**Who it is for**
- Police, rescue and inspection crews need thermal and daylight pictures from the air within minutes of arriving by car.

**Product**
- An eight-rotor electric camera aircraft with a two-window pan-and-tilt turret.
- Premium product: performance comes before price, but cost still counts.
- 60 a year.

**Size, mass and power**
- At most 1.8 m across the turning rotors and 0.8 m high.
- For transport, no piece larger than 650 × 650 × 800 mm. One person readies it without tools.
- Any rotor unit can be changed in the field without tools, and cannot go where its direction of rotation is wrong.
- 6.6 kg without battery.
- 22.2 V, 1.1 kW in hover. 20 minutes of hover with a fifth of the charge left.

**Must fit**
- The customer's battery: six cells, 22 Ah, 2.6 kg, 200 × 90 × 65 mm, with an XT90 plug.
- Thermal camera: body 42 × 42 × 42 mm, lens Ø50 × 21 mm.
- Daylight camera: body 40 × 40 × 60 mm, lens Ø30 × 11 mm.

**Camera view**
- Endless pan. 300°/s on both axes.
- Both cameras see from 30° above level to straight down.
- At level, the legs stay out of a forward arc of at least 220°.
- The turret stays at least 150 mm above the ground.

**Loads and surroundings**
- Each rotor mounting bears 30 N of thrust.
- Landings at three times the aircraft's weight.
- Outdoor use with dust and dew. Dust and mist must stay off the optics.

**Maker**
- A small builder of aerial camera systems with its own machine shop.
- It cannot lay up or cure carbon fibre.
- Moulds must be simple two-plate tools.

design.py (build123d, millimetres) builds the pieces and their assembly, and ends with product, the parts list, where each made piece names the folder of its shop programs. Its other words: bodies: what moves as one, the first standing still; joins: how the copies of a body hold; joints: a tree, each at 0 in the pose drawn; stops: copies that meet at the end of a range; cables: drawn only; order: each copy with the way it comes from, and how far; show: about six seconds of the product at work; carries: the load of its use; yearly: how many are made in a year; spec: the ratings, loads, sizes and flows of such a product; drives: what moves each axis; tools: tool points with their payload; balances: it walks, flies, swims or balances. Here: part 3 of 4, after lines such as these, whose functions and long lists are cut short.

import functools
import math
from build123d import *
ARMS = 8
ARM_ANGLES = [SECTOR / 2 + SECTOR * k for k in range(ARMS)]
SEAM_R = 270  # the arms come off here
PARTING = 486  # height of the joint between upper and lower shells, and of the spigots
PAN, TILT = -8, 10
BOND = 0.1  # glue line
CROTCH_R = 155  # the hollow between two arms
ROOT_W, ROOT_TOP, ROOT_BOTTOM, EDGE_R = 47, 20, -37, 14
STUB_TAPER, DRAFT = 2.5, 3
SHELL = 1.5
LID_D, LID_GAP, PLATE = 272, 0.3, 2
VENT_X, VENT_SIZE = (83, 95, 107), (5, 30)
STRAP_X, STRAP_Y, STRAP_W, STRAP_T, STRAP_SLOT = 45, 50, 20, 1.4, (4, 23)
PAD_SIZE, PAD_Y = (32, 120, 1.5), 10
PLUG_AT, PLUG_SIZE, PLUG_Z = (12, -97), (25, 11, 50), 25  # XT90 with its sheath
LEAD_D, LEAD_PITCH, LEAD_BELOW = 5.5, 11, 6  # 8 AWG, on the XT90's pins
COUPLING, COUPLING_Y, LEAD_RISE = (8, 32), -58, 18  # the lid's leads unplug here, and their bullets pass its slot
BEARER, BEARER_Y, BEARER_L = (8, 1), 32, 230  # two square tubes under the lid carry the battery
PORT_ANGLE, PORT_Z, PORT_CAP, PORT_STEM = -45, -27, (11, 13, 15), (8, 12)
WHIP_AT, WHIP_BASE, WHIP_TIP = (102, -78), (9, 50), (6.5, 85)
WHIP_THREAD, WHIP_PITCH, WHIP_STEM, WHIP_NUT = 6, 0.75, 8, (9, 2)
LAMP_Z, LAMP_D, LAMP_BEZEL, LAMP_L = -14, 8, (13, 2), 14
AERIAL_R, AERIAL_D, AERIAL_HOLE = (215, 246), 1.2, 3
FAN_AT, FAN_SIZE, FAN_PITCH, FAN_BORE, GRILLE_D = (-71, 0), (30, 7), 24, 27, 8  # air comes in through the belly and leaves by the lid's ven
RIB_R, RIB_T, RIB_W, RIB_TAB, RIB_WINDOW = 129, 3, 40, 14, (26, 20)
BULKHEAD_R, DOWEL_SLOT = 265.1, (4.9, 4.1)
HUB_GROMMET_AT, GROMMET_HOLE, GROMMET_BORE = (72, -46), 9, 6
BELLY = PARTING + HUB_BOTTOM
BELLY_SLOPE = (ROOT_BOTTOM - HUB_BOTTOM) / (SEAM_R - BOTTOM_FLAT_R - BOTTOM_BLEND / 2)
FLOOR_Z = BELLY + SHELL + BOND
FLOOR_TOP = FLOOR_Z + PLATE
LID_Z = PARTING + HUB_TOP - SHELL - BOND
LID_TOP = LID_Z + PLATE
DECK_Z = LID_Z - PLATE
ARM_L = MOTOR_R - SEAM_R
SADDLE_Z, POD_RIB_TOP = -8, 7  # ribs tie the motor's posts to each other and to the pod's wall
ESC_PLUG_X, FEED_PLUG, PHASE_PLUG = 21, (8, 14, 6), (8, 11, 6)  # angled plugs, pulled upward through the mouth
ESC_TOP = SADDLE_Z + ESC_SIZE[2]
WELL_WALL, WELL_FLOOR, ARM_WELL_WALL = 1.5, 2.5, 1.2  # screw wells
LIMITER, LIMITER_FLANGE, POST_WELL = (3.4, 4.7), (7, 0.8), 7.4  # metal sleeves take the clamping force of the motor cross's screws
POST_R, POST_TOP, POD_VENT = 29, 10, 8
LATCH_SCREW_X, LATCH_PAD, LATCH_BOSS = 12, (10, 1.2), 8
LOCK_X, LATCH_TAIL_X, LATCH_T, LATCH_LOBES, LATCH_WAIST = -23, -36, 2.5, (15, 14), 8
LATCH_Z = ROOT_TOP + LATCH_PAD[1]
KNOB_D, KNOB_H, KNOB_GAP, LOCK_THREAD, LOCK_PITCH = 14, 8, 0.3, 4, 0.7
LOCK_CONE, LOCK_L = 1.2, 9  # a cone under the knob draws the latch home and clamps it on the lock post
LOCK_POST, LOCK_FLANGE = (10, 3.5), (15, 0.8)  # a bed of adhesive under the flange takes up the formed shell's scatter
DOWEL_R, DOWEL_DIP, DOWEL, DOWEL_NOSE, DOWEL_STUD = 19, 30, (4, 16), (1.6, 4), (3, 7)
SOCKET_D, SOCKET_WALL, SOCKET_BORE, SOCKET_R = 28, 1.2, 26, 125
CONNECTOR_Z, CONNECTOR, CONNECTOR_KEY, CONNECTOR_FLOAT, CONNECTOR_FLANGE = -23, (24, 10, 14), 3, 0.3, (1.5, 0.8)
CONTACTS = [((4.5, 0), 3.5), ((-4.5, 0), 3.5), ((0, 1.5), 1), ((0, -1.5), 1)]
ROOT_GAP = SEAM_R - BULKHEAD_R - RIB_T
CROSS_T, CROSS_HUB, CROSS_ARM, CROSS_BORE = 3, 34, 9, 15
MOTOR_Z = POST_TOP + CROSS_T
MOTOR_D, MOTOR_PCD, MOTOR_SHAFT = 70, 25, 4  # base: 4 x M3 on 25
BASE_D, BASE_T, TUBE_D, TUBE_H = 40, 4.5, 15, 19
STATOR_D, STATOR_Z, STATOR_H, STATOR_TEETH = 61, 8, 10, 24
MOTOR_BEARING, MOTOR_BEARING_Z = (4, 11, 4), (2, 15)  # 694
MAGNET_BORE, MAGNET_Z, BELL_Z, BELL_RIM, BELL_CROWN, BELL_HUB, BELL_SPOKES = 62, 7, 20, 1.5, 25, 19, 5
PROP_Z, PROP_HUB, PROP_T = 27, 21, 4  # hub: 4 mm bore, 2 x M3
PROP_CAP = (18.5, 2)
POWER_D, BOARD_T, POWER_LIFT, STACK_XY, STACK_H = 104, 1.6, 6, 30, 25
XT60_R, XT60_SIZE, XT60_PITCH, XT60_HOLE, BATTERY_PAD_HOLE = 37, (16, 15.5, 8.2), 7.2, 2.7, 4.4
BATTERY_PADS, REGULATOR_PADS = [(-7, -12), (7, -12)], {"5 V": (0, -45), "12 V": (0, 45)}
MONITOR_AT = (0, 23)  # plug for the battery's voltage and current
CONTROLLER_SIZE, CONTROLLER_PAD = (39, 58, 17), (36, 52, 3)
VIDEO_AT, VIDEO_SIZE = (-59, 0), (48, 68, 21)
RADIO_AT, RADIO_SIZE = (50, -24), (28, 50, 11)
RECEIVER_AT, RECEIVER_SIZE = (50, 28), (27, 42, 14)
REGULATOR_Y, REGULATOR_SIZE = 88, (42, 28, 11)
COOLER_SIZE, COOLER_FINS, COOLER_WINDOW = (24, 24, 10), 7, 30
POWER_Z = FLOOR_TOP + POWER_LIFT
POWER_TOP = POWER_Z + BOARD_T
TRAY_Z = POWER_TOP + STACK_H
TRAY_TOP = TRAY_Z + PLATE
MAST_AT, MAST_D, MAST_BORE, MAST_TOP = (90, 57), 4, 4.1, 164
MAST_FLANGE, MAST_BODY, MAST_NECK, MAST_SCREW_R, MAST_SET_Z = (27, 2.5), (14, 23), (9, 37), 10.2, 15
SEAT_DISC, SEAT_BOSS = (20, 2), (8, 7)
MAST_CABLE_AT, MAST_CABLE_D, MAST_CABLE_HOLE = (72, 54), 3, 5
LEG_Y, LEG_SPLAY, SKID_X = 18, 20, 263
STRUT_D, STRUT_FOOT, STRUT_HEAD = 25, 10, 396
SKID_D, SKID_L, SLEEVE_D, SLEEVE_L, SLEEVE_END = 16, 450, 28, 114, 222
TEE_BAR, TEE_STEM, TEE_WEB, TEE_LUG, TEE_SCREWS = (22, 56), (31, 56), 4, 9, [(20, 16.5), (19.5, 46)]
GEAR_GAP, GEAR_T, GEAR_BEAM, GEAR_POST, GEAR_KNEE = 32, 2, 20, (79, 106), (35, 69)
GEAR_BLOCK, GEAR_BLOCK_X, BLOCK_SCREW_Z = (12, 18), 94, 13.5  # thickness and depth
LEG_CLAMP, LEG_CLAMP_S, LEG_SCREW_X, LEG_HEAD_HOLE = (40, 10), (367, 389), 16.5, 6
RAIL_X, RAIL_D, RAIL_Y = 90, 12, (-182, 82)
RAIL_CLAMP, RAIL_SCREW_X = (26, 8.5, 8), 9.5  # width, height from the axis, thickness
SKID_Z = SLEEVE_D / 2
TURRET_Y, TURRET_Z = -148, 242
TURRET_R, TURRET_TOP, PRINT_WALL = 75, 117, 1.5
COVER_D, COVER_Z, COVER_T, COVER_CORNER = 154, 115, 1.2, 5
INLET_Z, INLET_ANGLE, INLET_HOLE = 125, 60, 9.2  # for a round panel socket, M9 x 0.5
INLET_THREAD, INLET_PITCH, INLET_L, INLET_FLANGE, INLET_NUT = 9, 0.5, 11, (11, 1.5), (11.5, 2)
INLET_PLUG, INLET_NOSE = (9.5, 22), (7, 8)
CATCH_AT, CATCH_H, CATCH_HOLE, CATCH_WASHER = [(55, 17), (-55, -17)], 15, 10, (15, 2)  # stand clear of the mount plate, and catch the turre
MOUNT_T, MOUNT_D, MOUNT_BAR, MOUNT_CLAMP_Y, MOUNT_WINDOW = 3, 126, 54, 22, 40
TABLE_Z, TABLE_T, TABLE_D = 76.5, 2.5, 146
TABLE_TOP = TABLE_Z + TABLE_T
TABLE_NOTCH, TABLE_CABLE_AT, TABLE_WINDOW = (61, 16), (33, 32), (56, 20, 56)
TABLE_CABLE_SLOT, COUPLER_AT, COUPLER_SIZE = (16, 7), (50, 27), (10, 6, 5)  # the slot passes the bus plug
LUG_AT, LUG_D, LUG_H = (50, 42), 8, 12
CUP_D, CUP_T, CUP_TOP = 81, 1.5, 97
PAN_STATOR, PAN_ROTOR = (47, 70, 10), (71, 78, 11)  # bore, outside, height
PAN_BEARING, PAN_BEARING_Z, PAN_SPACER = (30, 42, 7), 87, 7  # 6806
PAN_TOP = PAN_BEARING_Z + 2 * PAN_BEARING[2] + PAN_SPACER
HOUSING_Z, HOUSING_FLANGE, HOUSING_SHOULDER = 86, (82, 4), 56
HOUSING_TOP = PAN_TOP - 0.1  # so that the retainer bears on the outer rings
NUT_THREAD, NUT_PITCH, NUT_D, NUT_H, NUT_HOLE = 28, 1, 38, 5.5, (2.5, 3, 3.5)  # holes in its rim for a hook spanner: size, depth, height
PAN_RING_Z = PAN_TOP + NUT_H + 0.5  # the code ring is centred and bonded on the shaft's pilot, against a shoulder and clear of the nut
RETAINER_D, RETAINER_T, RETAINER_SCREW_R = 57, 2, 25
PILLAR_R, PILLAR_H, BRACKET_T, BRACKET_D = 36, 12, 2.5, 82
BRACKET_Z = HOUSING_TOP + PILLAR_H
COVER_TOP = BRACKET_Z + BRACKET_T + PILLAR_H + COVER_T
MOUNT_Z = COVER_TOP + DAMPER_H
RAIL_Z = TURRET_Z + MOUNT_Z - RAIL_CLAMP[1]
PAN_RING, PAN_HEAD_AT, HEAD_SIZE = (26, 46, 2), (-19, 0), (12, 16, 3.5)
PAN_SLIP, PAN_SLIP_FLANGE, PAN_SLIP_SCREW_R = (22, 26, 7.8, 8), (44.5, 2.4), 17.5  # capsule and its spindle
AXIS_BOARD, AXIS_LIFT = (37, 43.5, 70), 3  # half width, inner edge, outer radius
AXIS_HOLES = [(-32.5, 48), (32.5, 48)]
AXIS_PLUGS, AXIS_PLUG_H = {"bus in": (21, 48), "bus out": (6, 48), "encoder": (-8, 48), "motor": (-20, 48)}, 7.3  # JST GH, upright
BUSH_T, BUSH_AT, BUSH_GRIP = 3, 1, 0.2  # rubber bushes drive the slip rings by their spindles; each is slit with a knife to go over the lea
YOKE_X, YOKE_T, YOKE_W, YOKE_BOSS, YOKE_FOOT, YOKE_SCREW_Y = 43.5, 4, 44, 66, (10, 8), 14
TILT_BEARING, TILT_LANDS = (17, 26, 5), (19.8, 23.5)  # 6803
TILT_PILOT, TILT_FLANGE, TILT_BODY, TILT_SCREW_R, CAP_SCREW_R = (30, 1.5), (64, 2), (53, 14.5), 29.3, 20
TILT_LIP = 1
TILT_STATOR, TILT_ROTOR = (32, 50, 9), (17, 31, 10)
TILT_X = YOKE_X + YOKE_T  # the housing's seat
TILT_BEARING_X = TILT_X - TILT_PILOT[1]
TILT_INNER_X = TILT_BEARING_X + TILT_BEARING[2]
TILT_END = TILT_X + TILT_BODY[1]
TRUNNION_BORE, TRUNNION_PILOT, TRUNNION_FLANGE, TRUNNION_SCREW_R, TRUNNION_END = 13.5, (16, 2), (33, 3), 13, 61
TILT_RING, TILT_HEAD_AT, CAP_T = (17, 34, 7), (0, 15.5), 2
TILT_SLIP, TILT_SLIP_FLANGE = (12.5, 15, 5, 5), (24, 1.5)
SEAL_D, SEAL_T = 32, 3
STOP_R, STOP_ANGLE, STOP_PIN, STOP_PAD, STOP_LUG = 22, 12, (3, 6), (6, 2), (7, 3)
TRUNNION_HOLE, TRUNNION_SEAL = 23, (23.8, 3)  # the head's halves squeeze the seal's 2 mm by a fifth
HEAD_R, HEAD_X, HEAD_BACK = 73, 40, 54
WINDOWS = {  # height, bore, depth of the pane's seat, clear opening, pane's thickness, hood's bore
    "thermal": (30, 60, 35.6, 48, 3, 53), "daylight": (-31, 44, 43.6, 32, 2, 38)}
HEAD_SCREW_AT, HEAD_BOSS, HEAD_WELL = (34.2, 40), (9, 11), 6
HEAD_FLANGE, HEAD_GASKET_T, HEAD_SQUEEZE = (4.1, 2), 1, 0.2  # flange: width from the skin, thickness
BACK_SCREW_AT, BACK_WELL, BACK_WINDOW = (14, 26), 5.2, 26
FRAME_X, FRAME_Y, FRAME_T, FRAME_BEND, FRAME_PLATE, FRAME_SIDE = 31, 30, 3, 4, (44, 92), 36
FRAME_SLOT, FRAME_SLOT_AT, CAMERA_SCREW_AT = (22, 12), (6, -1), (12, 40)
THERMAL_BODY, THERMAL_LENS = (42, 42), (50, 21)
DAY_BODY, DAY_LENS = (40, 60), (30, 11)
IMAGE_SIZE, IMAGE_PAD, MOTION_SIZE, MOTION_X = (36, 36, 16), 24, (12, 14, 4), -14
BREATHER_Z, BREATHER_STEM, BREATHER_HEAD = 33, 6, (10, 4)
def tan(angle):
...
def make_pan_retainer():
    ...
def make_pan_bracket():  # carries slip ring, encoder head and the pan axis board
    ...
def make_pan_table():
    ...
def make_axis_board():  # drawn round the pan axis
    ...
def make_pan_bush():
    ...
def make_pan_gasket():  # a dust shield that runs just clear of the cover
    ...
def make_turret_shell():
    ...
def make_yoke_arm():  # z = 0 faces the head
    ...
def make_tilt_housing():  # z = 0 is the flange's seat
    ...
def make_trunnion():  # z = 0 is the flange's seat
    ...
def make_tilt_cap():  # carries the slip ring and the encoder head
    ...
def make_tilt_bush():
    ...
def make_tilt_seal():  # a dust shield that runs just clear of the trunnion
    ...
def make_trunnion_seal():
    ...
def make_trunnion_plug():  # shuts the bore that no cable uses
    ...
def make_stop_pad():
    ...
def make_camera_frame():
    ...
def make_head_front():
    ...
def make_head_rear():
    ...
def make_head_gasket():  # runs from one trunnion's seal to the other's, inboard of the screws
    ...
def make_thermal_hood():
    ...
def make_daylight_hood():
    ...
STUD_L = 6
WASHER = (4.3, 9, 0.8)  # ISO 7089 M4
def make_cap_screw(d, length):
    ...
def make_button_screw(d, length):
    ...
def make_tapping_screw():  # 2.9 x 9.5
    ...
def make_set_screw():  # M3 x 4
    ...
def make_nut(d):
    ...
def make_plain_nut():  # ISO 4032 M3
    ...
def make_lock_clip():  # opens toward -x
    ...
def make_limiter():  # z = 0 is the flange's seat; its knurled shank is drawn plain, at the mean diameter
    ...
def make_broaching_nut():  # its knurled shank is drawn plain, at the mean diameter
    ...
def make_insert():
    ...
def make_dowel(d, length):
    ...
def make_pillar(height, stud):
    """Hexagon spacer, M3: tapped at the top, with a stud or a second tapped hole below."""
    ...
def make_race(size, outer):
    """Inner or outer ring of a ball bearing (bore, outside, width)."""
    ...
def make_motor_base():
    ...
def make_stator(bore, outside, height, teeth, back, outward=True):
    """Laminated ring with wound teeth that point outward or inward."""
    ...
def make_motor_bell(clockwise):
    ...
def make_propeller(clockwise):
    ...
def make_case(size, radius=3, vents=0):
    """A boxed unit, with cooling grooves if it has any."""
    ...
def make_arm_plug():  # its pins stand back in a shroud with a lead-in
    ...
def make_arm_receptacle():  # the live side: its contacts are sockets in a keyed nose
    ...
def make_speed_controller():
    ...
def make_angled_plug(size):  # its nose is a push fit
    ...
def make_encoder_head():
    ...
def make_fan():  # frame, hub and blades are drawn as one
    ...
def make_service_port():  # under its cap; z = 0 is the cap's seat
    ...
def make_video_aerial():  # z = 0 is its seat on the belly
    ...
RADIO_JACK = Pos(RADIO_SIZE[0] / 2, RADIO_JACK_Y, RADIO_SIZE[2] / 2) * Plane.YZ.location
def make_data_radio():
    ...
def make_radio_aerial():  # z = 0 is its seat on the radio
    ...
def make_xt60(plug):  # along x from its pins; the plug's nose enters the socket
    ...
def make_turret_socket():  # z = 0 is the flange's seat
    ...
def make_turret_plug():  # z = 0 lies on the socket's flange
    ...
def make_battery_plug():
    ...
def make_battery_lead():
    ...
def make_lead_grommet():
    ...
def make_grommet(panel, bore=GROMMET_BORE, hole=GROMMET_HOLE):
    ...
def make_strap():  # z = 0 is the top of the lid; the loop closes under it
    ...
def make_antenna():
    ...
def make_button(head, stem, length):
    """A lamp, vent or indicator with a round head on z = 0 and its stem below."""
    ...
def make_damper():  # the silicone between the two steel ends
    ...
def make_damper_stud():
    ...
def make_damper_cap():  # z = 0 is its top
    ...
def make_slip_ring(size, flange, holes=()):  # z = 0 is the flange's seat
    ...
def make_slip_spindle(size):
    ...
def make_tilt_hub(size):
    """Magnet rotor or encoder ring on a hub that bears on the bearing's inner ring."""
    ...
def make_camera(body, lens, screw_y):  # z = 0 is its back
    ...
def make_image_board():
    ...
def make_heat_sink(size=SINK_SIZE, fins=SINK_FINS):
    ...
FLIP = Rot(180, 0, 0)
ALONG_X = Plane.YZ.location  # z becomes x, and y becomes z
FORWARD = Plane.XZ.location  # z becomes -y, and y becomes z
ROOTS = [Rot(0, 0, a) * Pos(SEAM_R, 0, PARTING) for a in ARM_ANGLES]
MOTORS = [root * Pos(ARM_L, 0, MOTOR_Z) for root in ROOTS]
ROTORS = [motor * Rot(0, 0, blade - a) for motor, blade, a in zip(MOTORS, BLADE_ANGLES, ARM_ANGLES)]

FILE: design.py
LEGS = [Pos(s * SKID_X, LEG_Y, SKID_Z) * Rot(0, -s * LEG_SPLAY, 0) for s in (1, -1)]
HALF_TURNS = [Rot(0, 0, 0), Rot(0, 0, 180)]
TURRET = Pos(0, TURRET_Y, TURRET_Z)
YOKE = TURRET * Rot(0, 0, PAN)
HEAD = YOKE * Rot(-TILT, 0, 0)
RIGHT, LEFT = CHEEKS = [YOKE * turn * ALONG_X for turn in HALF_TURNS]
TRUNNIONS = [HEAD * turn * ALONG_X for turn in HALF_TURNS]
LOOK = HEAD * FORWARD  # z runs the way the cameras look
BACK = LOOK * Rot(0, 180, 0)
PAN_BOARD = TURRET * Pos(0, 0, BRACKET_Z - AXIS_LIFT) * Rot(0, 180, 0)
TILT_BOARD = YOKE * Pos(0, 0, TABLE_TOP + AXIS_LIFT)
INLET = TURRET * Rot(0, 0, INLET_ANGLE) * Pos(COVER_D / 2, 0, INLET_Z) * ALONG_X
INLET_NUT_Z = math.sqrt((COVER_D / 2 - COVER_T) ** 2 - (INLET_NUT[0] / 2) ** 2) - COVER_D / 2  # its rim meets the curved wall
GEAR_FACES = [Pos(0, LEG_Y, BELLY) * turn * FORWARD * Pos(0, 0, GEAR_GAP / 2) for turn in HALF_TURNS]
NOSE = Pos(0, -CROTCH_R - BOND, PARTING + LAMP_Z) * FORWARD
PORT = Rot(0, 0, PORT_ANGLE) * Pos(CROTCH_R + PORT_Z * tan(DRAFT) + 0.8, 0, PARTING + PORT_Z) * ALONG_X
HANDS = [-1 if k % 2 else 1 for k in range(ARMS)]  # 1: clockwise
DOWELS = [root * Pos(0, hand * DOWEL_AT[0], DOWEL_AT[1]) * ALONG_X for root, hand in zip(ROOTS, HANDS)]
TURNED_OVER = {1: Location(), -1: Pos(0, 0, RIB_T) * Rot(0, 180, 0)}
LEAD_Z = POWER_TOP + LEAD_RISE
MAST = Pos(*MAST_AT, LID_TOP)
PAN_SPINDLE_Z = BRACKET_Z + BRACKET_T - PAN_SLIP[1] - PAN_SLIP[3]
TILT_SPINDLE_X = TILT_END + CAP_T - TILT_SLIP[1] - TILT_SLIP[3]
THERMAL_Z, DAY_Z = WINDOWS["thermal"][0], WINDOWS["daylight"][0]


def spread(piece, frames, places=((0, 0),), z=0, turn=Location()):
    """Copies of a piece: in each frame, one at each place (x, y) at height z."""
    return [frame * Pos(x, y, z) * turn * piece for frame in (frames if isinstance(frames, list) else [frames]) for x, y in places]


if __name__ == "__main__":
    here = Location()
    leg_clamps = [leg * Pos(0, 0, s) * turn for leg in LEGS for s in LEG_CLAMP_S for turn in HALF_TURNS]
    skid_ends = [leg * turn * FORWARD for leg in LEGS for turn in HALF_TURNS]
    clamp_backs = [clamp * Rot(-90, 0, 0) for clamp in leg_clamps]
    tee_backs = [leg * turn * ALONG_X for leg in LEGS for turn in HALF_TURNS]
    mount_clamps = [(x, y + TURRET_Y) for x, y in MOUNT_CLAMP_AT]
    rail_screws = [(x + s * RAIL_SCREW_X, y) for x, y in HANGER_AT for s in (1, -1)]
    aerial_holes = [ROOTS[-1] * Pos(r - SEAM_R, 0, ROOT_BOTTOM + BELLY_SLOPE * (r - SEAM_R)) for r in AERIAL_R]
    sockets = [Rot(0, 0, a) for a in ARM_ANGLES]
    pan_bearings = [TURRET * Pos(0, 0, z) for z in (PAN_BEARING_Z, PAN_TOP - PAN_BEARING[2])]
    motor_bearings = [motor * Pos(0, 0, z) for motor in MOTORS for z in MOTOR_BEARING_Z]
    handed = lambda x: [root * Pos(x, 0, 0) * ALONG_X * TURNED_OVER[hand] for root, hand in zip(ROOTS, HANDS)]
    panes = {name: LOOK * Pos(0, w[0], w[2] + BOND) for name, w in WINDOWS.items()}
    button, rail_clamp, regulator = make_button_screw(3, 6), make_rail_clamp(), make_case(REGULATOR_SIZE, vents=5)
    assembly = Compound(children=[
        Pos(0, 0, PARTING) * make_hub_lower(),  # Hub lower
        Pos(0, 0, PARTING) * make_hub_upper(),  # Hub upper
        Pos(0, 0, FLOOR_Z) * make_floor(),  # Floor
        Pos(0, 0, DECK_Z) * make_deck_ring(),  # Deck ring
        *spread(make_broaching_nut(), here, LID_SCREW_AT, DECK_Z, FLIP),  # Lid nut
        *spread(make_hub_rib(), ROOTS, [(RIB_R - RIB_T / 2 - SEAM_R, 0)], 0, ALONG_X),  # Hub rib
        *spread(make_root_bulkhead(), handed(BULKHEAD_R - SEAM_R)),  # Root bulkhead
        *spread(make_root_gasket(), ROOTS, [(-ROOT_GAP, 0)], 0, ALONG_X),  # Root gasket
        *spread(make_lock_post(), ROOTS, [(LOCK_X, 0)], LATCH_Z),  # Lock post
        *spread(make_arm_socket(), ROOTS, [(SOCKET_R - SEAM_R, 0)], 0, ALONG_X),  # Arm socket
        *spread(make_arm_receptacle(), ROOTS, [(-ROOT_GAP, 0)], CONNECTOR_Z, ALONG_X),  # Arm receptacle
        NOSE * make_button(LAMP_BEZEL, LAMP_D, LAMP_L),  # Nose lamp
        PORT * make_service_port(),  # Service port
        Pos(*WHIP_AT, BELLY) * make_video_aerial(),  # Video aerial
        Pos(*WHIP_AT, FLOOR_TOP) * ring(WHIP_THREAD, *WHIP_NUT),  # Aerial nut
        Pos(*FAN_AT, FLOOR_TOP) * make_fan(),  # Fan
        *spread(make_button_screw(3, 16), here, FAN_SCREW_AT, BELLY, FLIP),  # Fan screw
        *spread(make_nut(3), here, FAN_SCREW_AT, FLOOR_TOP + FAN_SIZE[1]),  # Fan nut
        Pos(*HUB_GROMMET_AT, BELLY) * make_grommet(FLOOR_TOP - BELLY),  # Hub grommet

        *spread(make_grommet(SHELL, AERIAL_D, AERIAL_HOLE), aerial_holes),  # Aerial grommet
        *spread(ring(3.2, 6, POWER_LIFT), here, STACK_AT, FLOOR_TOP),  # Board spacer
        Pos(0, 0, POWER_Z) * make_power_board(),  # Power board
        *spread(make_xt60(False), sockets, [(XT60_R, 0)], POWER_TOP),  # Power socket
        *spread(make_xt60(True), sockets, [(XT60_R, 0)], POWER_TOP),  # Power plug
        *spread(make_pillar(STACK_H, 0), here, STACK_AT, POWER_TOP),  # Stack pillar
        *spread(make_button_screw(3, 16), here, STACK_AT, BELLY, FLIP),  # Stack screw
        Pos(0, -REGULATOR_Y, FLOOR_TOP) * regulator,  # Avionics regulator
        Pos(0, REGULATOR_Y, FLOOR_TOP) * regulator,  # Payload regulator
        Pos(0, 0, TRAY_Z) * make_avionics_deck(),  # Avionics deck
        *spread(button, here, STACK_AT, TRAY_TOP),  # Deck screw
        Pos(0, 0, TRAY_TOP) * make_controller_pad(),  # Controller pad
        Pos(0, 0, TRAY_TOP + CONTROLLER_PAD[2]) * make_case(CONTROLLER_SIZE),  # Flight controller
        Pos(*VIDEO_AT, TRAY_TOP) * make_case(VIDEO_SIZE, vents=9),  # Video transmitter
        *spread(make_heat_sink(COOLER_SIZE, COOLER_FINS), [Pos(*VIDEO_AT, TRAY_TOP) * FLIP, Pos(0, REGULATOR_Y, FLOOR_TOP + REGULATOR_SIZE[2])], turn=Rot(0, 0, 90)),  # Cooler
        *spread(make_dowel(*COUPLING), here, [(x, COUPLING_Y) for x, _ in BATTERY_PADS], LEAD_Z, FORWARD),  # Lead coupling
        Pos(*RADIO_AT, TRAY_TOP) * make_data_radio(),  # Data radio
        Pos(*RADIO_AT, TRAY_TOP) * RADIO_JACK * make_radio_aerial(),  # Radio aerial
        Pos(*RECEIVER_AT, TRAY_TOP) * make_case(RECEIVER_SIZE),  # Control receiver
        Pos(0, 0, LID_Z) * make_lid(),  # Lid
        *spread(make_lid_bearer(), here, [(0, -BEARER_Y), (0, BEARER_Y)], LID_Z - BOND - BEARER[0] / 2, ALONG_X),  # Lid bearer
        *spread(make_vent_guard(), here, [(VENT_X[1], 0), (-VENT_X[1], 0)], LID_TOP + BOND),  # Vent guard
        *spread(make_strap_trough(), here, [(0, -STRAP_Y), (0, STRAP_Y)], LID_Z - BOND),  # Strap trough
        *spread(button, here, LID_SCREW_AT, LID_TOP),  # Lid screw
        Pos(0, PAD_Y, LID_TOP) * make_battery_pad(),  # Battery pad
        *spread(make_strap(), here, [(0, -STRAP_Y), (0, STRAP_Y)], LID_TOP),  # Battery strap
        Pos(*PLUG_AT, LID_Z) * make_lead_grommet(),  # Lead grommet
        Pos(*MAST_CABLE_AT, LID_Z) * make_grommet(PLATE, MAST_CABLE_D, MAST_CABLE_HOLE),  # Mast grommet
        Pos(*PLUG_AT, LID_TOP + PLUG_Z) * make_battery_plug(),  # Battery plug
        Pos(PLUG_AT[0] - LEAD_PITCH / 2, PLUG_AT[1], LID_TOP - LEAD_BELOW) * make_battery_lead(),  # Red lead
        Pos(PLUG_AT[0] + LEAD_PITCH / 2, PLUG_AT[1], LID_TOP - LEAD_BELOW) * make_battery_lead(),  # Black lead
        MAST * make_mast_base(),  # Mast base
        *spread(make_cap_screw(2.5, 8), here, MAST_SCREW_AT, LID_TOP + MAST_FLANGE[1]),  # Mast screw
        *spread(make_nut(2.5), here, MAST_SCREW_AT, LID_Z, FLIP),  # Mast nut
        MAST * make_dowel(MAST_D, MAST_TOP + SEAT_DISC[1] - BOND),  # Mast rod
        MAST * Pos(0, MAST_D / 2 + 4, MAST_SET_Z) * Rot(-90, 0, 0) * make_set_screw(),  # Mast set screw
        MAST * Pos(0, 0, MAST_TOP) * make_mast_seat(),  # Mast seat
        MAST * Pos(0, 0, MAST_TOP + SEAT_DISC[1]) * make_antenna(),  # Antenna
        *spread(make_gear_plate(), GEAR_FACES),  # Gear plate
        *spread(make_gear_block(), here, BLOCK_AT, BELLY, ALONG_X),  # Gear block
        *spread(make_cap_screw(4, 8), GEAR_FACES, [(x, -BLOCK_SCREW_Z) for x, _ in BLOCK_AT], GEAR_T),  # Block screw
        *spread(ring(*WASHER), here, GEAR_SCREW_AT, FLOOR_TOP),  # Gear washer
        *spread(make_button_screw(4, 10), here, GEAR_SCREW_AT, FLOOR_TOP + WASHER[2]),  # Gear screw
        *spread(make_leg_clamp(), leg_clamps),  # Leg clamp
        *spread(make_cap_screw(3, 25), clamp_backs, [(LEG_SCREW_X, 0)], GEAR_GAP / 2),  # Leg screw
        *spread(make_cap_screw(3, 8), clamp_backs, [(-LEG_SCREW_X, 0)], GEAR_GAP / 2 + GEAR_T),  # Plate screw
        *spread(make_strut(), LEGS, z=STRUT_FOOT),  # Strut
        *spread(make_tee_half(), [leg * turn for leg in LEGS for turn in HALF_TURNS]),  # Tee half
        *spread(make_cap_screw(3, 8), tee_backs, TEE_SCREWS, TEE_WEB),  # Tee screw
        *spread(make_insert(), tee_backs, TEE_INSERT_AT, TEE_WEB),  # Tee insert
        *spread(make_skid(), skid_ends[::2], z=-SKID_L / 2),  # Skid
        *spread(make_skid_sleeve(), skid_ends, z=SLEEVE_END - SLEEVE_L),  # Skid sleeve
        *spread(make_skid_tip(), skid_ends, z=SKID_L / 2),  # Skid tip
        *spread(make_rail_hanger(), here, HANGER_AT, RAIL_Z, FORWARD),  # Rail hanger
        *spread(make_button_screw(3, 10), here, HANGER_SCREW_AT, FLOOR_TOP),  # Hanger screw
        *spread(make_rail(), here, [(RAIL_X, RAIL_Y[1]), (-RAIL_X, RAIL_Y[1])], RAIL_Z, FORWARD),  # Rail
        *spread(rail_clamp, here, HANGER_AT + mount_clamps, RAIL_Z, FLIP * FORWARD),  # Rail clamp
        *spread(rail_clamp, here, mount_clamps, RAIL_Z, FORWARD),  # Rail clamp
        *spread(make_cap_screw(3, 14), here, rail_screws, RAIL_Z - RAIL_CLAMP[1], FLIP),  # Rail screw
        *spread(make_arm_lower(), ROOTS),  # Arm lower
        *spread(make_arm_upper(), ROOTS),  # Arm upper
        *spread(make_arm_spar(), ROOTS, turn=SPAR),  # Arm spar
        *spread(make_arm_spigot(), ROOTS, turn=ALONG_X),  # Arm spigot
        *spread(make_root_plate(), handed(0)),  # Root plate
        *spread(make_arm_plug(), ROOTS, z=CONNECTOR_Z, turn=ALONG_X * Rot(0, 180, 0)),  # Arm plug
        *spread(make_arm_dowel(), DOWELS),  # Arm dowel
        *spread(make_plain_nut(), DOWELS, z=RIB_T, turn=Rot(0, 0, 30)),  # Dowel nut
        *spread(make_speed_controller(), ROOTS, [(ARM_L, 0)], SADDLE_Z),  # Speed controller
        *spread(make_tapping_screw(), ROOTS, ESC_SCREW_AT, ESC_TOP),  # Controller screw
        *spread(make_angled_plug(FEED_PLUG), ROOTS, [(ARM_L - ESC_PLUG_X, 0)], ESC_TOP),  # Feed plug
        *spread(make_angled_plug(PHASE_PLUG), ROOTS, [(ARM_L + ESC_PLUG_X, 0)], ESC_TOP),  # Phase plug
        *spread(make_insert(), ROOTS, [(LATCH_SCREW_X, 0)], LATCH_Z),  # Latch insert
        *spread(make_latch(), ROOTS, z=LATCH_Z),  # Latch
        *spread(button, ROOTS, [(LATCH_SCREW_X, 0)], LATCH_Z + LATCH_T),  # Latch screw
        *spread(make_thumb_screw(), ROOTS, [(LOCK_X, 0)], LATCH_Z + LATCH_T),  # Thumb screw
        *spread(make_lock_clip(), ROOTS, [(LOCK_X, 0)], LATCH_Z + LATCH_T + LOCK_GROOVE_Z),  # Lock clip
        *spread(make_motor_cross(), MOTORS, z=-CROSS_T),  # Motor cross
        *spread(make_limiter(), ROOTS, POST_AT, POST_TOP - WELL_FLOOR),  # Post sleeve
        *spread(make_button_screw(3, 8), ROOTS, POST_AT, POST_TOP - WELL_FLOOR - LIMITER_FLANGE[1], FLIP),  # Cross screw
        *spread(button, MOTORS, MOTOR_SCREW_AT, -CROSS_T, FLIP),  # Motor screw
        *spread(make_motor_base(), MOTORS),  # Motor base
        *spread(make_stator(TUBE_D, STATOR_D, STATOR_H, STATOR_TEETH, 12), MOTORS, z=STATOR_Z),  # Motor stator
        *spread(ring(MOTOR_BEARING[0] + 0.06, *MOTOR_BEARING[1:]), motor_bearings),  # Motor bearing
        *spread(ring(MAGNET_BORE, MOTOR_D, BELL_Z - MAGNET_Z), ROTORS, z=MAGNET_Z),  # Motor magnets
        *spread(make_motor_bell(True), ROTORS[::2]),  # Motor bell CW
        *spread(make_motor_bell(False), ROTORS[1::2]),  # Motor bell CCW
        *spread(make_propeller(True), ROTORS[::2], z=PROP_Z),  # Propeller CW
        *spread(make_propeller(False), ROTORS[1::2], z=PROP_Z),  # Propeller CCW
        *spread(make_propeller_cap(), ROTORS, z=PROP_Z + PROP_T),  # Propeller cap
        *spread(make_button_screw(3, 12), [rotor * Pos(*p, 0) for rotor, hand in zip(ROTORS, HANDS) for p in PROP_SCREW_AT[hand > 0]], z=PROP_Z + PROP_T + PROP_CAP[1]),  # Propeller screw
        TURRET * Pos(0, 0, MOUNT_Z) * make_mount_plate(),  # Mount plate
        *spread(make_cap_screw(3, 20), TURRET, MOUNT_SCREW_AT, MOUNT_Z - 2 * RAIL_CLAMP[1], FLIP),  # Mount screw
        *spread(make_damper(), TURRET, DAMPER_AT, COVER_TOP),  # Damper
        *spread(make_damper_stud(), TURRET, DAMPER_AT, COVER_TOP),  # Damper stud
        *spread(make_damper_cap(), TURRET, DAMPER_AT, MOUNT_Z),  # Damper cap
        *spread(make_pillar(CATCH_H, STUD_L), TURRET, CATCH_AT, COVER_TOP),  # Catch post
        *spread(make_nut(3), TURRET, CATCH_AT, COVER_TOP - COVER_T, FLIP),  # Catch nut
        *spread(make_catch_washer(), TURRET, CATCH_AT, COVER_TOP + CATCH_H),  # Catch washer
        *spread(make_button_screw(3, 8), TURRET, CATCH_AT, COVER_TOP + CATCH_H + CATCH_WASHER[1]),  # Catch screw
        *spread(button, TURRET, DAMPER_AT, MOUNT_Z + MOUNT_T),  # Damper screw
        *spread(make_nut(3), TURRET, DAMPER_AT, COVER_TOP - COVER_T, FLIP),  # Damper nut
        TURRET * Pos(0, 0, COVER_TOP - COVER_T) * FLIP * make_pan_cover(),  # Pan cover
        INLET * make_turret_socket(),  # Turret socket
        INLET * Pos(0, 0, INLET_NUT_Z) * FLIP * ring(INLET_THREAD, *INLET_NUT),  # Socket nut
        INLET * Pos(0, 0, INLET_FLANGE[1]) * make_turret_plug(),  # Turret plug
        *spread(button, TURRET, PILLAR_AT, COVER_TOP),  # Cover screw
        *spread(make_pillar(PILLAR_H, STUD_L), [TURRET, TURRET * Pos(0, 0, PILLAR_H + BRACKET_T)], PILLAR_AT, HOUSING_TOP),  # Pan pillar
        TURRET * Pos(0, 0, BRACKET_Z) * make_pan_bracket(),  # Pan bracket
        TURRET * Pos(0, 0, BRACKET_Z + BRACKET_T) * make_slip_ring(PAN_SLIP, PAN_SLIP_FLANGE, PAN_SLIP_SCREW_AT),  # Pan slip ring
        YOKE * Pos(0, 0, BRACKET_Z + BRACKET_T) * make_slip_spindle(PAN_SLIP),  # Pan slip spindle
        YOKE * Pos(0, 0, PAN_SPINDLE_Z + BUSH_AT) * make_pan_bush(),  # Pan bush
        *spread(make_button_screw(2.5, 5), TURRET, PAN_SLIP_SCREW_AT, BRACKET_Z + BRACKET_T + PAN_SLIP_FLANGE[1]),  # Slip ring screw
        TURRET * Pos(*PAN_HEAD_AT, BRACKET_Z) * FLIP * make_encoder_head(),  # Pan encoder head
        YOKE * Pos(0, 0, PAN_RING_Z) * ring(*PAN_RING),  # Pan encoder ring
        *spread(make_axis_board(), [PAN_BOARD, TILT_BOARD]),  # Axis board
        *spread(ring(2.7, 5, AXIS_LIFT), [PAN_BOARD, TILT_BOARD], AXIS_HOLES, -AXIS_LIFT),  # Axis spacer
        *spread(make_button_screw(2.5, 8), [PAN_BOARD, TILT_BOARD], AXIS_HOLES, BOARD_T),  # Axis screw
        TURRET * Pos(0, 0, HOUSING_Z) * make_pan_housing(),  # Pan housing
        TURRET * Pos(0, 0, CUP_TOP - PAN_STATOR[2]) * make_stator(*PAN_STATOR, 24, 3),  # Pan stator
        *spread(make_race(PAN_BEARING, True), pan_bearings),  # Pan outer ring
        *spread(make_race(PAN_BEARING, False), pan_bearings),  # Pan inner ring
        pan_bearings[0] * Pos(0, 0, PAN_BEARING[2]) * make_outer_spacer(),  # Outer spacer
        pan_bearings[0] * Pos(0, 0, PAN_BEARING[2]) * make_inner_spacer(),  # Inner spacer
        TURRET * Pos(0, 0, PAN_TOP) * make_pan_retainer(),  # Pan retainer
        *spread(make_button_screw(2.5, 6), TURRET, RETAINER_SCREW_AT, PAN_TOP + RETAINER_T),  # Retainer screw
        YOKE * Pos(0, 0, SHAFT_Z) * make_pan_shaft(),  # Pan shaft
        YOKE * Pos(0, 0, PAN_TOP) * make_pan_nut(),  # Pan nut
        YOKE * Pos(0, 0, TABLE_TOP) * make_pan_cup(),  # Pan cup
        YOKE * Pos(0, 0, CUP_TOP - PAN_ROTOR[2]) * ring(*PAN_ROTOR),  # Pan rotor
        YOKE * Pos(0, 0, TABLE_Z) * make_pan_table(),  # Pan table
        *spread(make_button_screw(2.5, 8), YOKE, SHAFT_SCREW_AT, TABLE_Z, FLIP),  # Table screw
        YOKE * Pos(*COUPLER_AT, TABLE_TOP) * make_case(COUPLER_SIZE, 1),  # Video coupler
        *spread(make_yoke_arm(), CHEEKS, z=YOKE_X),  # Yoke arm
        *spread(make_cap_screw(3, 8), YOKE, YOKE_SCREW_AT, TABLE_TOP),  # Yoke screw
        *spread(make_tilt_housing(), CHEEKS, z=TILT_X),  # Tilt housing
        *spread(make_cap_screw(2.5, 6), CHEEKS, TILT_SCREW_AT, TILT_X + TILT_FLANGE[1]),  # Housing screw
        *spread(make_race(TILT_BEARING, True), CHEEKS, z=TILT_BEARING_X),  # Tilt outer ring
        *spread(make_race(TILT_BEARING, False), CHEEKS, z=TILT_BEARING_X),  # Tilt inner ring
        *spread(make_tilt_seal(), CHEEKS, z=YOKE_X - SEAL_T),  # Tilt seal
        *spread(make_dowel(*STOP_PIN), LEFT, STOP_AT, YOKE_X - STOP_PIN[1] / 2),  # Stop pin
        *spread(make_stop_pad(), LEFT, STOP_AT, YOKE_X - STOP_PAD[1]),  # Stop pad
        LEFT * Pos(0, 0, TILT_INNER_X + TILT_LIP) * make_stator(*TILT_STATOR, 12, 2.5, False),  # Tilt stator
        LEFT * Pos(0, 0, TILT_INNER_X) * make_tilt_hub(TILT_ROTOR),  # Tilt rotor
        RIGHT * Pos(0, 0, TILT_INNER_X) * make_tilt_hub(TILT_RING),  # Tilt encoder ring
        RIGHT * Pos(*TILT_HEAD_AT, TILT_END) * FLIP * Rot(0, 0, 90) * make_encoder_head(),  # Tilt encoder head
        *spread(ring(2.7, 5, TILT_END - TILT_INNER_X - TILT_LIP), RIGHT, CAP_SCREW_AT, TILT_INNER_X + TILT_LIP),  # Cap spacer
        RIGHT * Pos(0, 0, TILT_END) * make_tilt_cap(),  # Tilt cap
        *spread(make_cap_screw(2.5, 16), RIGHT, CAP_SCREW_AT, TILT_END + CAP_T),  # Cap screw
        RIGHT * Pos(0, 0, TILT_END + CAP_T) * make_slip_ring(TILT_SLIP, TILT_SLIP_FLANGE),  # Tilt slip ring
        RIGHT * Pos(0, 0, TILT_END + CAP_T) * make_slip_spindle(TILT_SLIP),  # Tilt slip spindle
        *spread(make_tilt_bush(), [RIGHT * Pos(0, 0, x) for x in (TILT_SPINDLE_X + BUSH_AT, FRAME_X - FRAME_T)]),  # Tilt bush
        YOKE * make_turret_shell(),  # Turret shell
        *spread(make_tapping_screw(), YOKE, corners(*LUG_AT), TABLE_TOP),  # Shell screw
        YOKE * Pos(0, 0, TURRET_TOP) * make_pan_gasket(),  # Pan gasket
        HEAD * make_camera_frame(),  # Camera frame
        *spread(make_trunnion(), TRUNNIONS, z=FRAME_X),  # Trunnion
        *spread(make_button_screw(2.5, 6), TRUNNIONS, TRUNNION_SCREW_AT, FRAME_X + TRUNNION_FLANGE[1]),  # Trunnion screw
        *spread(make_trunnion_seal(), TRUNNIONS, z=HEAD_X - TRUNNION_SEAL[1]),  # Trunnion seal
        TRUNNIONS[1] * Pos(0, 0, FRAME_X) * make_trunnion_plug(),  # Trunnion plug
        LOOK * Pos(0, THERMAL_Z, -FRAME_Y) * make_camera(THERMAL_BODY, THERMAL_LENS, CAMERA_SCREW_AT[1] - THERMAL_Z),  # Thermal camera
        LOOK * Pos(0, DAY_Z, -FRAME_Y) * make_camera(DAY_BODY, DAY_LENS, -CAMERA_SCREW_AT[1] - DAY_Z),  # Daylight camera
        *spread(make_cap_screw(3, 8), BACK, corners(*CAMERA_SCREW_AT), FRAME_Y + FRAME_T),  # Camera screw
        LOOK * Pos(MOTION_X, FRAME_SLOT_AT[1], -FRAME_Y) * make_case(MOTION_SIZE, 1),  # Motion sensor
        BACK * Pos(0, 0, FRAME_Y + FRAME_T) * make_image_board(),  # Image board
        HEAD * make_head_front(),  # Head front
        HEAD * make_head_rear(),  # Head rear
        *spread(make_head_gasket(), [LOOK * turn for turn in HALF_TURNS], z=HEAD_SQUEEZE - HEAD_GASKET_T),  # Head gasket
        *spread(make_tapping_screw(), BACK, corners(*HEAD_SCREW_AT), WELL_FLOOR),  # Head screw
        *spread(make_cap_screw(2.5, 5), BACK, corners(*BACK_SCREW_AT), FRAME_Y + FRAME_T + WELL_FLOOR),  # Back screw
        panes["thermal"] * make_dowel(WINDOWS["thermal"][1] - 2, WINDOWS["thermal"][4]),  # Thermal pane
        panes["daylight"] * make_dowel(WINDOWS["daylight"][1] - 2, WINDOWS["daylight"][4]),  # Daylight pane
        panes["thermal"] * Pos(0, 0, WINDOWS["thermal"][4]) * make_thermal_hood(),  # Thermal hood
        panes["daylight"] * Pos(0, 0, WINDOWS["daylight"][4]) * make_daylight_hood(),  # Daylight hood
        BACK * Pos(0, 0, HEAD_BACK) * make_heat_sink(),  # Heat sink
        BACK * Pos(0, BREATHER_Z, HEAD_BACK) * make_button(BREATHER_HEAD, BREATHER_STEM, 6),  # Breather
        BACK * Pos(0, -BREATHER_Z, HEAD_BACK) * make_button(BREATHER_HEAD, BREATHER_STEM, 12),  # Humidity indicator
    ])


# ================================================================ wiring
def run(d, finish, body, frame, *way):
    """A cable through the corners given in a frame, each bent to a little over three diameters."""
    points = [(frame * Pos(*p)).position for p in way]
    legs = [(b - a).normalized() for a, b in zip(points, points[1:])]
    through = [(points[0], legs[0])]
    for corner, a, b in zip(points[1:], legs, legs[1:]):
        reach = 3.1 * d * tan(a.get_angle(b) / 2)
        through += [(p, t) for p, t in ((corner - a * reach, a), (corner + b * reach, b)) if (p - through[-1][0]).length > 0.5]
    if (points[-1] - through[-1][0]).length < 0.5:
        through.pop()
    through.append((points[-1], legs[-1]))
    return {"d": d, "finish": finish, "through": [[body, [round(v, 2) for v in p], [round(v, 3) for v in t]] for p, t in through]}


RED, BLACK, YELLOW, GREY = "red rubber", "black rubber", "yellow rubber", "light grey rubber"
POLES = ((1, RED), (-1, BLACK))
WORLD = Location()
PAN_PLUG_Z, TILT_PLUG_Z = BRACKET_Z - AXIS_LIFT - BOARD_T - AXIS_PLUG_H, TABLE_TOP + AXIS_LIFT + BOARD_T + AXIS_PLUG_H
PAN_SLIP_TOP = BRACKET_Z + BRACKET_T + PAN_SLIP_FLANGE[1]


def at(frame, x=0, y=0, z=0):
    return [round(v, 3) for v in (frame * Pos(x, y, z)).position]

def arm_cables(k):
    spoke, root, arm = Rot(0, 0, ARM_ANGLES[k]), ROOTS[k], f"arm {k + 1}"
    plug_r, plug_z = XT60_R + 2 * XT60_SIZE[0] - 2.5, POWER_TOP + XT60_SIZE[2] / 2
    back_r, back_x, low = SEAM_R - ROOT_GAP - CONNECTOR[2], CONNECTOR[2], PARTING + CONNECTOR_Z
    esc_z, top = ESC_TOP + FEED_PLUG[2] / 2, TRAY_TOP + CONTROLLER_PAD[2] + CONTROLLER_SIZE[2]
    reach, motor_z = ESC_PLUG_X + FEED_PLUG[0] / 2, MOTOR_Z + BASE_T / 2 - 0.5
    out = []
    for side, colour in POLES:  # in the arm the pair lies in the lower corners, on both sides of the spar
        y, pin = side * XT60_PITCH / 2, side * CONTACTS[0][0][0]
        out.append(run(3, colour, "frame", spoke, (plug_r, y, plug_z), (95, y, plug_z), (120, pin, low - 5), (200, pin, low - 5), (235, pin, low), (back_r, pin, low)))
        out.append(run(3, colour, arm, root, (back_x, pin, CONNECTOR_Z), (30, pin, CONNECTOR_Z), (70, side * 11, -21), (262, side * 12, -4.6),
                       (289, side * 14, -4), (301, pin, esc_z), (ARM_L - reach, pin, esc_z)))
    out.append(run(1.6, YELLOW, "frame", spoke, (14, 0, top), (14, 0, top + 6), (98, 0, top + 6), (104, 0, low - 1), (back_r, 0, low)))
    out.append(run(1.6, YELLOW, arm, root, (back_x, 0, CONNECTOR_Z), (20, 0, CONNECTOR_Z), (35, 0, -18), (70, 13.5, -16), (262, 13.8, -2), (276, 15, -1.4),
                   (290, 16, -1.2), (294, 13, 6), (301, 0, esc_z + 2), (ARM_L - reach, 0, esc_z + 2)))
    for n, colour in zip((-1, 0, 1), (RED, BLACK, YELLOW)):  # the phases run a quarter round the pod, so that the motor lifts clear of their plug
        z = esc_z + 2 - 2.7 * n
        out.append(run(2.5, colour, arm, root * Pos(ARM_L, 0, 0), (reach, 3 * n, esc_z), (38, 3 * n, esc_z), (*polar(39, 45), z), (3 * n, 38, z), (3 * n, BASE_D / 2, motor_z)))
    return out


def hub_cables():
    top, low = TRAY_TOP + CONTROLLER_PAD[2] + CONTROLLER_SIZE[2], TRAY_TOP + 6
    out = []
    for (side, colour), (x, y) in zip(POLES, BATTERY_PADS):
        lead_x = PLUG_AT[0] - side * LEAD_PITCH / 2
        out.append(run(LEAD_D, colour, "frame", WORLD, (x, y, POWER_TOP), (x, y, LEAD_Z), (x, COUPLING_Y, LEAD_Z)))
        out.append(run(LEAD_D, colour, "frame", WORLD, (x, COUPLING_Y - COUPLING[1], LEAD_Z), (x, -109, LEAD_Z), (-48 * side, -109, 468), (-58 * side, -58, 481),
                       (lead_x, PLUG_AT[1], 486), (lead_x, PLUG_AT[1], LID_TOP - LEAD_BELOW)))  # a loop, so that the lid lifts for a hand
        for x, y in REGULATOR_PADS.values():
            way, x = math.copysign(1, y), x + side * 2.3
            out.append(run(2, colour, "frame", WORLD, (x, y, POWER_TOP), (x, y, POWER_TOP + 7), (x, y + way * 13, POWER_TOP + 7), (x, y + way * 21, FLOOR_TOP + 7),
                           (x, way * (REGULATOR_Y - REGULATOR_SIZE[1] / 2), FLOOR_TOP + 7)))
    regulator_top, front, rear = FLOOR_TOP + REGULATOR_SIZE[2], -REGULATOR_Y, REGULATOR_Y
    (vx, vy), (dx, dy), (cx, cy), (gx, gy) = VIDEO_AT, RADIO_AT, RECEIVER_AT, HUB_GROMMET_AT
    half_x, half_y, _ = (v / 2 for v in CONTROLLER_SIZE)
    mast_x, mast_y = MAST_CABLE_AT
    leads = [
        (2, GREY, (-half_x, 0, low + 4), (vx + VIDEO_SIZE[0] / 2, 0, low + 4)),  # flight controller to video transmitter
        (2, GREY, (half_x, dy + 8, low), (dx - RADIO_SIZE[0] / 2, dy + 8, low)),  # to the data radio
        (2, GREY, (half_x, cy - 8, low), (cx - RECEIVER_SIZE[0] / 2, cy - 8, low)),  # to the control receiver
        (2, GREY, (*MONITOR_AT, POWER_TOP + AXIS_PLUG_H), (*MONITOR_AT, 465), (0, 66, 465), (0, 66, low), (0, half_y, low)),  # the battery's voltage and current to the flight controller
        (2, GREY, at(PORT, z=-PORT_STEM[1]), at(PORT, z=-50), (24, -63, PARTING + PORT_Z), (24, -63, low), (12, -half_y, low)),  # service port to the flight controller
        (1.8, BLACK, (*WHIP_AT, BELLY + WHIP_STEM), (*WHIP_AT, top + 3), (-45, -70, top + 3), (-45, vy - VIDEO_SIZE[1] / 2, top - 3)),  # video aerial to the transmitter
        (MAST_CABLE_D, BLACK, (6, half_y, top - 5), (6, 60, top - 5), (40, 70, top - 5), (mast_x, mast_y, top - 2), (mast_x, mast_y, LID_TOP + 12), (MAST_AT[0] - 3, MAST_AT[1] - 5, LID_TOP + 60),
         (MAST_AT[0] - 15, MAST_AT[1], LID_TOP + MAST_TOP - 15), (MAST_AT[0] - 15, MAST_AT[1], LID_TOP + MAST_TOP + SEAT_DISC[1]))]  # to the antenna
    pairs = [
        [(-16, front + 10, regulator_top), (-16, front + 10, low - 2), (-16, -half_y, low)],  # 5 V to the flight controller
        [(-16, rear, regulator_top), (-16, rear, low), (vx, rear - 30, low), (vx, vy + VIDEO_SIZE[1] / 2, low)],  # 12 V to the video transmitter
        [(-16, rear - 8, regulator_top), (-16, rear - 8, 461), (FAN_AT[0] - 7, 40, 461), (FAN_AT[0] - 7, 22, 443), (FAN_AT[0] - 7, FAN_SIZE[0] / 2, 443)],  # 12 V to the fan
        [(-12, -half_y, top - 2), (-12, -50, top - 1), (-12, -110, top - 1), (0, -128, PARTING + LAMP_Z), (0, LAMP_L - CROTCH_R, PARTING + LAMP_Z)]]  # to the nose lamp
    out += [run(d, colour, "frame", WORLD, *way) for d, colour, *way in leads]
    out += [run(1.5, colour, "frame", Pos(1.2 * side, 0, 0), *way) for way in pairs for side, colour in POLES]
    on_stub = lambda r, z: (*polar(r, ARM_ANGLES[-1]), z)
    for r, y, droop in zip(AERIAL_R, (cy - 12, cy - 6), (((12, 404), (33, 383)), ((14, 428), (40, 421)))):  # the receiver's aerials hang under a stub
        out.append(run(AERIAL_D, GREY, "frame", WORLD, (cx + RECEIVER_SIZE[0] / 2, y, low), (90, y, low), on_stub(112, 456), on_stub(r, 456), on_stub(r, 438),
                       *(on_stub(r + out_by, z) for out_by, z in droop)))
    bus_x, bus_y = AXIS_PLUGS["bus in"]
    to_turret = [  # size, place in the grommet and in the plug, way in the hub, way in the turret
        (2.4, (-1.5, 0), [(16, rear, regulator_top), (16, rear, 462), (gx - 1.5, 45, 462), (gx - 1.5, gy, 462)],
         [(46, 40, INLET_Z), (46, 40, 100.5), (20, 62, 100.5), (-bus_x - 1.5, bus_y, 100.5), (-bus_x - 1.5, bus_y, PAN_PLUG_Z)]),  # 12 V
        (1.6, (1, 1.5), [(half_x, -22, top - 4), (gx + 1, gy + 1.5, top - 4)],
         [(44, 37, INLET_Z + 1.5), (44, 37, 102.8), (20, 59, 102.8), (-bus_x + 2.5, bus_y, 102.8), (-bus_x + 2.5, bus_y, PAN_PLUG_Z)]),  # CAN bus
        (2, (0.9, -1.3), [(vx, vy - VIDEO_SIZE[1] / 2, top - 3), (vx, -64, top - 3), (gx + 0.9, -64, top - 3), (gx + 0.9, gy - 1.3, 465)],
         [(10, 34, 131.5), (3, 3, 131.5), (3, 3, PAN_SLIP_TOP)])]  # video
    for d, (u, v), in_hub, in_turret in to_turret:
        behind_plug, plug, socket, behind_socket = (
            tuple((INLET * Pos(u, v, z)).position) for z in (INLET_PLUG[1] + 11, INLET_FLANGE[1] + INLET_PLUG[1], -INLET_L, -INLET_L - 7))
        out.append(run(d, BLACK, "frame", WORLD, *in_hub, (gx + u, gy + v, 400), behind_plug, plug))
        out.append(run(d, BLACK, "frame", WORLD, socket, behind_socket, *(tuple((TURRET * Pos(*p)).position) for p in in_turret)))
    return out


def turret_cables():
    """Flat leads, given by their thickness."""
    pan = {name: [(-x, y, PAN_PLUG_Z)] for name, (x, y) in AXIS_PLUGS.items()}
    tilt = {name: [(x, y, TILT_PLUG_Z), (x, y, TILT_PLUG_Z + 4.7)] for name, (x, y) in AXIS_PLUGS.items()}
    below = lambda name, z: [*pan[name], (*pan[name][0][:2], z)]
    (hx, hy), (tx, ty), head_z, under, over = PAN_HEAD_AT, TABLE_CABLE_AT, BRACKET_Z - HEAD_SIZE[2] / 2, TABLE_Z - 1.3, TILT_PLUG_Z + 4.7
    slip_x, winding_r, board_y = TILT_END + CAP_T + TILT_SLIP_FLANGE[1], (TILT_STATOR[0] + TILT_STATOR[1]) / 4, FRAME_Y + FRAME_T
    (ux, uy), coupler_top = COUPLER_AT, TABLE_TOP + COUPLER_SIZE[2]
    fixed = [
        (1.5, GREY, *below("bus out", 103.3), (-46, 30, 103.3), (-46, 30, 130.5), (-5, 3, 130.5), (-5, 3, PAN_SLIP_TOP)),
        (1.4, RED, *below("motor", 101.5), (12.3, 29.5, 101.5), (12.3, 29.5, CUP_TOP)),
        (1.2, YELLOW, *below("encoder", 104.2), (24, 55, 104.2), (33, 38, 104.2), (33, 38, 113), (-6, 33, 113), (hx, 18, head_z), (hx, hy + HEAD_SIZE[1] / 2, head_z))]
    panning = [
        (1.5, GREY, *tilt["bus in"], (tx - 1, ty + 1, over), (tx - 1, ty + 1, under), (-1, 1, under), (-1, 1, PAN_SPINDLE_Z)),
        (1.5, BLACK, (1, -1, PAN_SPINDLE_Z), (1, -1, under), (tx + 1, ty - 1, under), (tx + 1, ty - 1, 91), (ux - 3, uy, 91), (ux - 3, uy, coupler_top)),
        (1.5, BLACK, (ux + 3, uy, coupler_top), (ux + 3, uy, 94), (70.5, -3, 94), (70.5, -3, 0), (slip_x, -3, 0)),
        (1.5, GREY, *tilt["bus out"], (22, 60, over), (50, 42, over), (70.5, 3, 90), (70.5, 3, 0), (slip_x, 3, 0)),
        (1.2, YELLOW, *tilt["encoder"], (14, 66, over), (40, 57, 92), (60, 30, 84), (67.5, 0, 84), (67.5, *TILT_HEAD_AT), (TILT_END, *TILT_HEAD_AT)),
        (1.4, RED, *tilt["motor"], (-50, 42, over), (-67, 0, 88), (-67, 0, winding_r), (-TILT_INNER_X - TILT_LIP - TILT_STATOR[2], 0, winding_r))]
    tilting = [
        (2, GREY, (TILT_SPINDLE_X, 0, 0), (12, 0, 0), (12, board_y, 0)),
        (1.5, BLACK, (3, 10, THERMAL_Z - THERMAL_BODY[0] / 2), (3, 10, 2), (3, board_y, 2)),
        (1.5, BLACK, (7, 10, DAY_Z + DAY_BODY[0] / 2), (7, 10, -4), (7, board_y, -4)),
        (1.2, YELLOW, (MOTION_X, FRAME_Y - MOTION_SIZE[2], -1), (MOTION_X, 18, -1), (-2, 18, -1), (-2, board_y, -1))]
    return [run(d, colour, body, frame, *way) for body, frame, leads in (("frame", TURRET, fixed), ("yoke", YOKE, panning), ("head", HEAD, tilting)) for d, colour, *way in leads]


# ================================================================ product
def of(name, count=1, group=0):
    """Names of count copies; group counts such sets from 0."""
    return [f"{name}-{group * count + n + 1}" for n in range(count)]


def ones(*names):
    return [f"{name}-1" for name in names]


def made(material, finish, **more):
    return {"material": material, "finish": finish, **more}


def bought(name, finish, material, grams, **more):
    return {"bought": name, "finish": finish, "material": material, "grams": grams, **more}


def thread(d, start, end, male=False, pitch=None):
    return {"male": male, "d": d, "pitch": pitch or {2.5: 0.45, 3: 0.5, 4: 0.7}[d], "from": list(start), "to": list(end)}


def tapped(d, places, z0, z1):
    return [thread(d, (*p, z0), (*p, z1)) for p in places]


def way(frame, x=0, y=0, z=1):
    return [round(v, 6) for v in (frame * Pos(x, y, z)).position - frame.position]


def put(copies, side=(0, 0, 1), travel=60):
    return {"put": [copies] if isinstance(copies, str) else copies, "from": list(side), "travel": travel}


def group(name, first, *steps):
    return {"group": name, "steps": [{"put": [first] if isinstance(first, str) else first}, *steps]}


ALU, HARD_ALU, SHEET_ALU, LAMINATE = "aluminium 6061-T6", "aluminium 7075-T6", "aluminium 5052-H32", "phenolic laminate"
STAINLESS = "stainless steel 303"
WHITE, ANODISED, CARBON, BARE = "#f2efe6 paint", "black anodised", "#1c1c1e plastic", "aluminium"
MOTOR = "brushless outrunner motor 70 mm, 330 rpm/V, 22.2 V, 14 A continuous, 21 A peak, propeller screws 12 mm apart (clockwise) or 10 mm (anticlockwise)"
PAN_MOTOR, TILT_MOTOR = "frameless torque motor 78 x 11, 12 V 1 A peak", "frameless torque motor 50 x 9, 12 V 1 A peak"
PAN_SLIP_RING, TILT_SLIP_RING = "capsule slip ring 22 mm, 12 ways, 2 A", "capsule slip ring 12.5 mm, 12 ways, 1.5 A"
PIGTAIL, PAN_RACE = "XT90 anti-spark battery connector with 8 AWG leads, 22.2 V 90 A", "deep groove ball bearing 6806-2Z 30x42x7"
DAMPER, WHIP = "silicone vibration mount 10 x 10, M3 male-female", "stub aerial 2.4 GHz with bulkhead stem and nut"
INLET_SOCKET = "push-pull connector, panel socket M9 x 0.5 with its nut, 7 ways, 3 A"
MADE = {
    "Hub upper": made("ABS", WHITE), "Hub lower": made("ABS", WHITE), "Lid": made(LAMINATE, WHITE),
    **{name: made(LAMINATE, CARBON) for name in ("Floor", "Deck ring", "Hub rib", "Root bulkhead", "Avionics deck", "Root plate")},
    "Arm upper": made("PA6-GF30", WHITE), "Arm lower": made("PA6-GF30", WHITE), "Arm socket": made(ALU, BARE),
    "Arm spigot": made(ALU, "grey anodised"), "Lid bearer": made("aluminium 6063-T6", BARE),
    "Arm dowel": made(STAINLESS, "steel", threads=[thread(DOWEL_STUD[0], (0, 0, 1), (0, 0, DOWEL_STUD[1]), True)]),
    "Lock post": made(STAINLESS, "steel", threads=tapped(LOCK_THREAD, [(0, 0)], 0, -LOCK_POST[1])),
    "Thumb screw": made(HARD_ALU, ANODISED, threads=[thread(LOCK_THREAD, (0, 0, -LOCK_CONE - 1), (0, 0, -LOCK_L), True)]),
    **{name: made(ALU, ANODISED) for name in ("Latch", "Propeller cap", "Gear block", "Leg clamp", "Rail hanger", "Rail clamp", "Strut", "Skid", "Rail", "Mount plate", "Catch washer")},
    "Gear plate": made(HARD_ALU, ANODISED), "Pan cover": made(SHEET_ALU, "black paint"), "Camera frame": made(SHEET_ALU, BARE),
    **{name: made(ALU, BARE) for name in ("Motor cross", "Mast base", "Mast seat", "Pan housing", "Pan cup", "Inner spacer", "Outer spacer", "Pan retainer",
                                          "Pan bracket", "Pan table", "Yoke arm", "Tilt housing", "Tilt cap")},
    "Trunnion": made(HARD_ALU, BARE),
    "Pan shaft": made(HARD_ALU, BARE, threads=[thread(NUT_THREAD, (0, 0, PAN_TOP - SHAFT_Z), (0, 0, PAN_RING_Z - SHAFT_Z), True, NUT_PITCH)]),
    "Pan nut": made(ALU, BARE, threads=[thread(NUT_THREAD, (0, 0, 0), (0, 0, NUT_H), pitch=NUT_PITCH)]),
    **{name: made("PA12", WHITE) for name in ("Turret shell", "Head front", "Head rear", "Vent guard")},
    **{name: made("PA12", "black paint") for name in ("Tee half", "Thermal hood", "Daylight hood", "Strap trough")},
    "Skid sleeve": made("foam", "black foam"), "Skid tip": made("ABS", "#c0202a plastic"),
    "Battery pad": made("rubber EPDM", "black rubber"), "Controller pad": made("foam", "grey foam"), "Pan gasket": made("felt", "grey felt"),
    "Tilt seal": made("felt", "grey felt"), "Root gasket": made("foam", "black foam"),
    **{name: made("rubber EPDM", "black rubber") for name in ("Head gasket", "Trunnion seal")},
    **{name: made("rubber NBR", "black rubber") for name in ("Stop pad", "Pan bush", "Tilt bush", "Trunnion plug")},
    "Power board": made("FR4", "black plastic"), "Axis board": made("FR4", "green plastic")}
# Screws and nuts go in with medium threadlocker (nylon-patched where they bear on ABS, and on the thumb screws); the back screws' heads are bedded in sealant.
STANDARD = {
    "ISO7380 M3x6": ("Deck screw", "Lid screw", "Latch screw", "Motor screw", "Damper screw", "Cover screw"), "ISO7380 M3x8": ("Cross screw", "Catch screw"),
    "ISO7380 M3x10": ("Hanger screw",), "ISO7380 M3x12": ("Propeller screw",), "ISO7380 M3x16": ("Stack screw", "Fan screw"), "ISO7380 M4x10": ("Gear screw",),
    "ISO7380 M2.5x5": ("Slip ring screw",), "ISO7380 M2.5x6": ("Retainer screw", "Trunnion screw"), "ISO7380 M2.5x8": ("Axis screw", "Table screw"),
    "ISO4762 M2.5x5": ("Back screw",), "ISO4762 M2.5x6": ("Housing screw",), "ISO4762 M2.5x8": ("Mast screw",), "ISO4762 M2.5x16": ("Cap screw",),
    "ISO4762 M4x8": ("Block screw",), "ISO4762 M3x8": ("Yoke screw", "Camera screw", "Plate screw", "Tee screw"), "ISO4762 M3x14": ("Rail screw",),
    "ISO4762 M3x20": ("Mount screw",), "ISO4762 M3x25": ("Leg screw",), "ISO4026 M3x4": ("Mast set screw",),
    "TAPPING 2.9x9.5": ("Shell screw", "Head screw", "Controller screw"), "ISO10511 M2.5": ("Mast nut",), "ISO10511 M3": ("Damper nut", "Catch nut", "Fan nut"),
    "INSERT M3x4": ("Latch insert", "Tee insert"), "ISO4032 M3": ("Dowel nut",), "ISO7089 M4": ("Gear washer",), "ISO2338 3x6": ("Stop pin",),
    "BEARING 6803": ("Tilt outer ring", "Tilt inner ring")}
UNITS = {
    "Motor base": bought(MOTOR, ANODISED, "aluminium", 16, threads=tapped(3, MOTOR_SCREW_AT, 0, BASE_T)),
    "Motor stator": bought(MOTOR, "copper", "copper", 83), "Motor bearing": bought(MOTOR, "steel", "steel", 2),
    "Motor magnets": bought(MOTOR, "#101010 paint", "steel", 44),
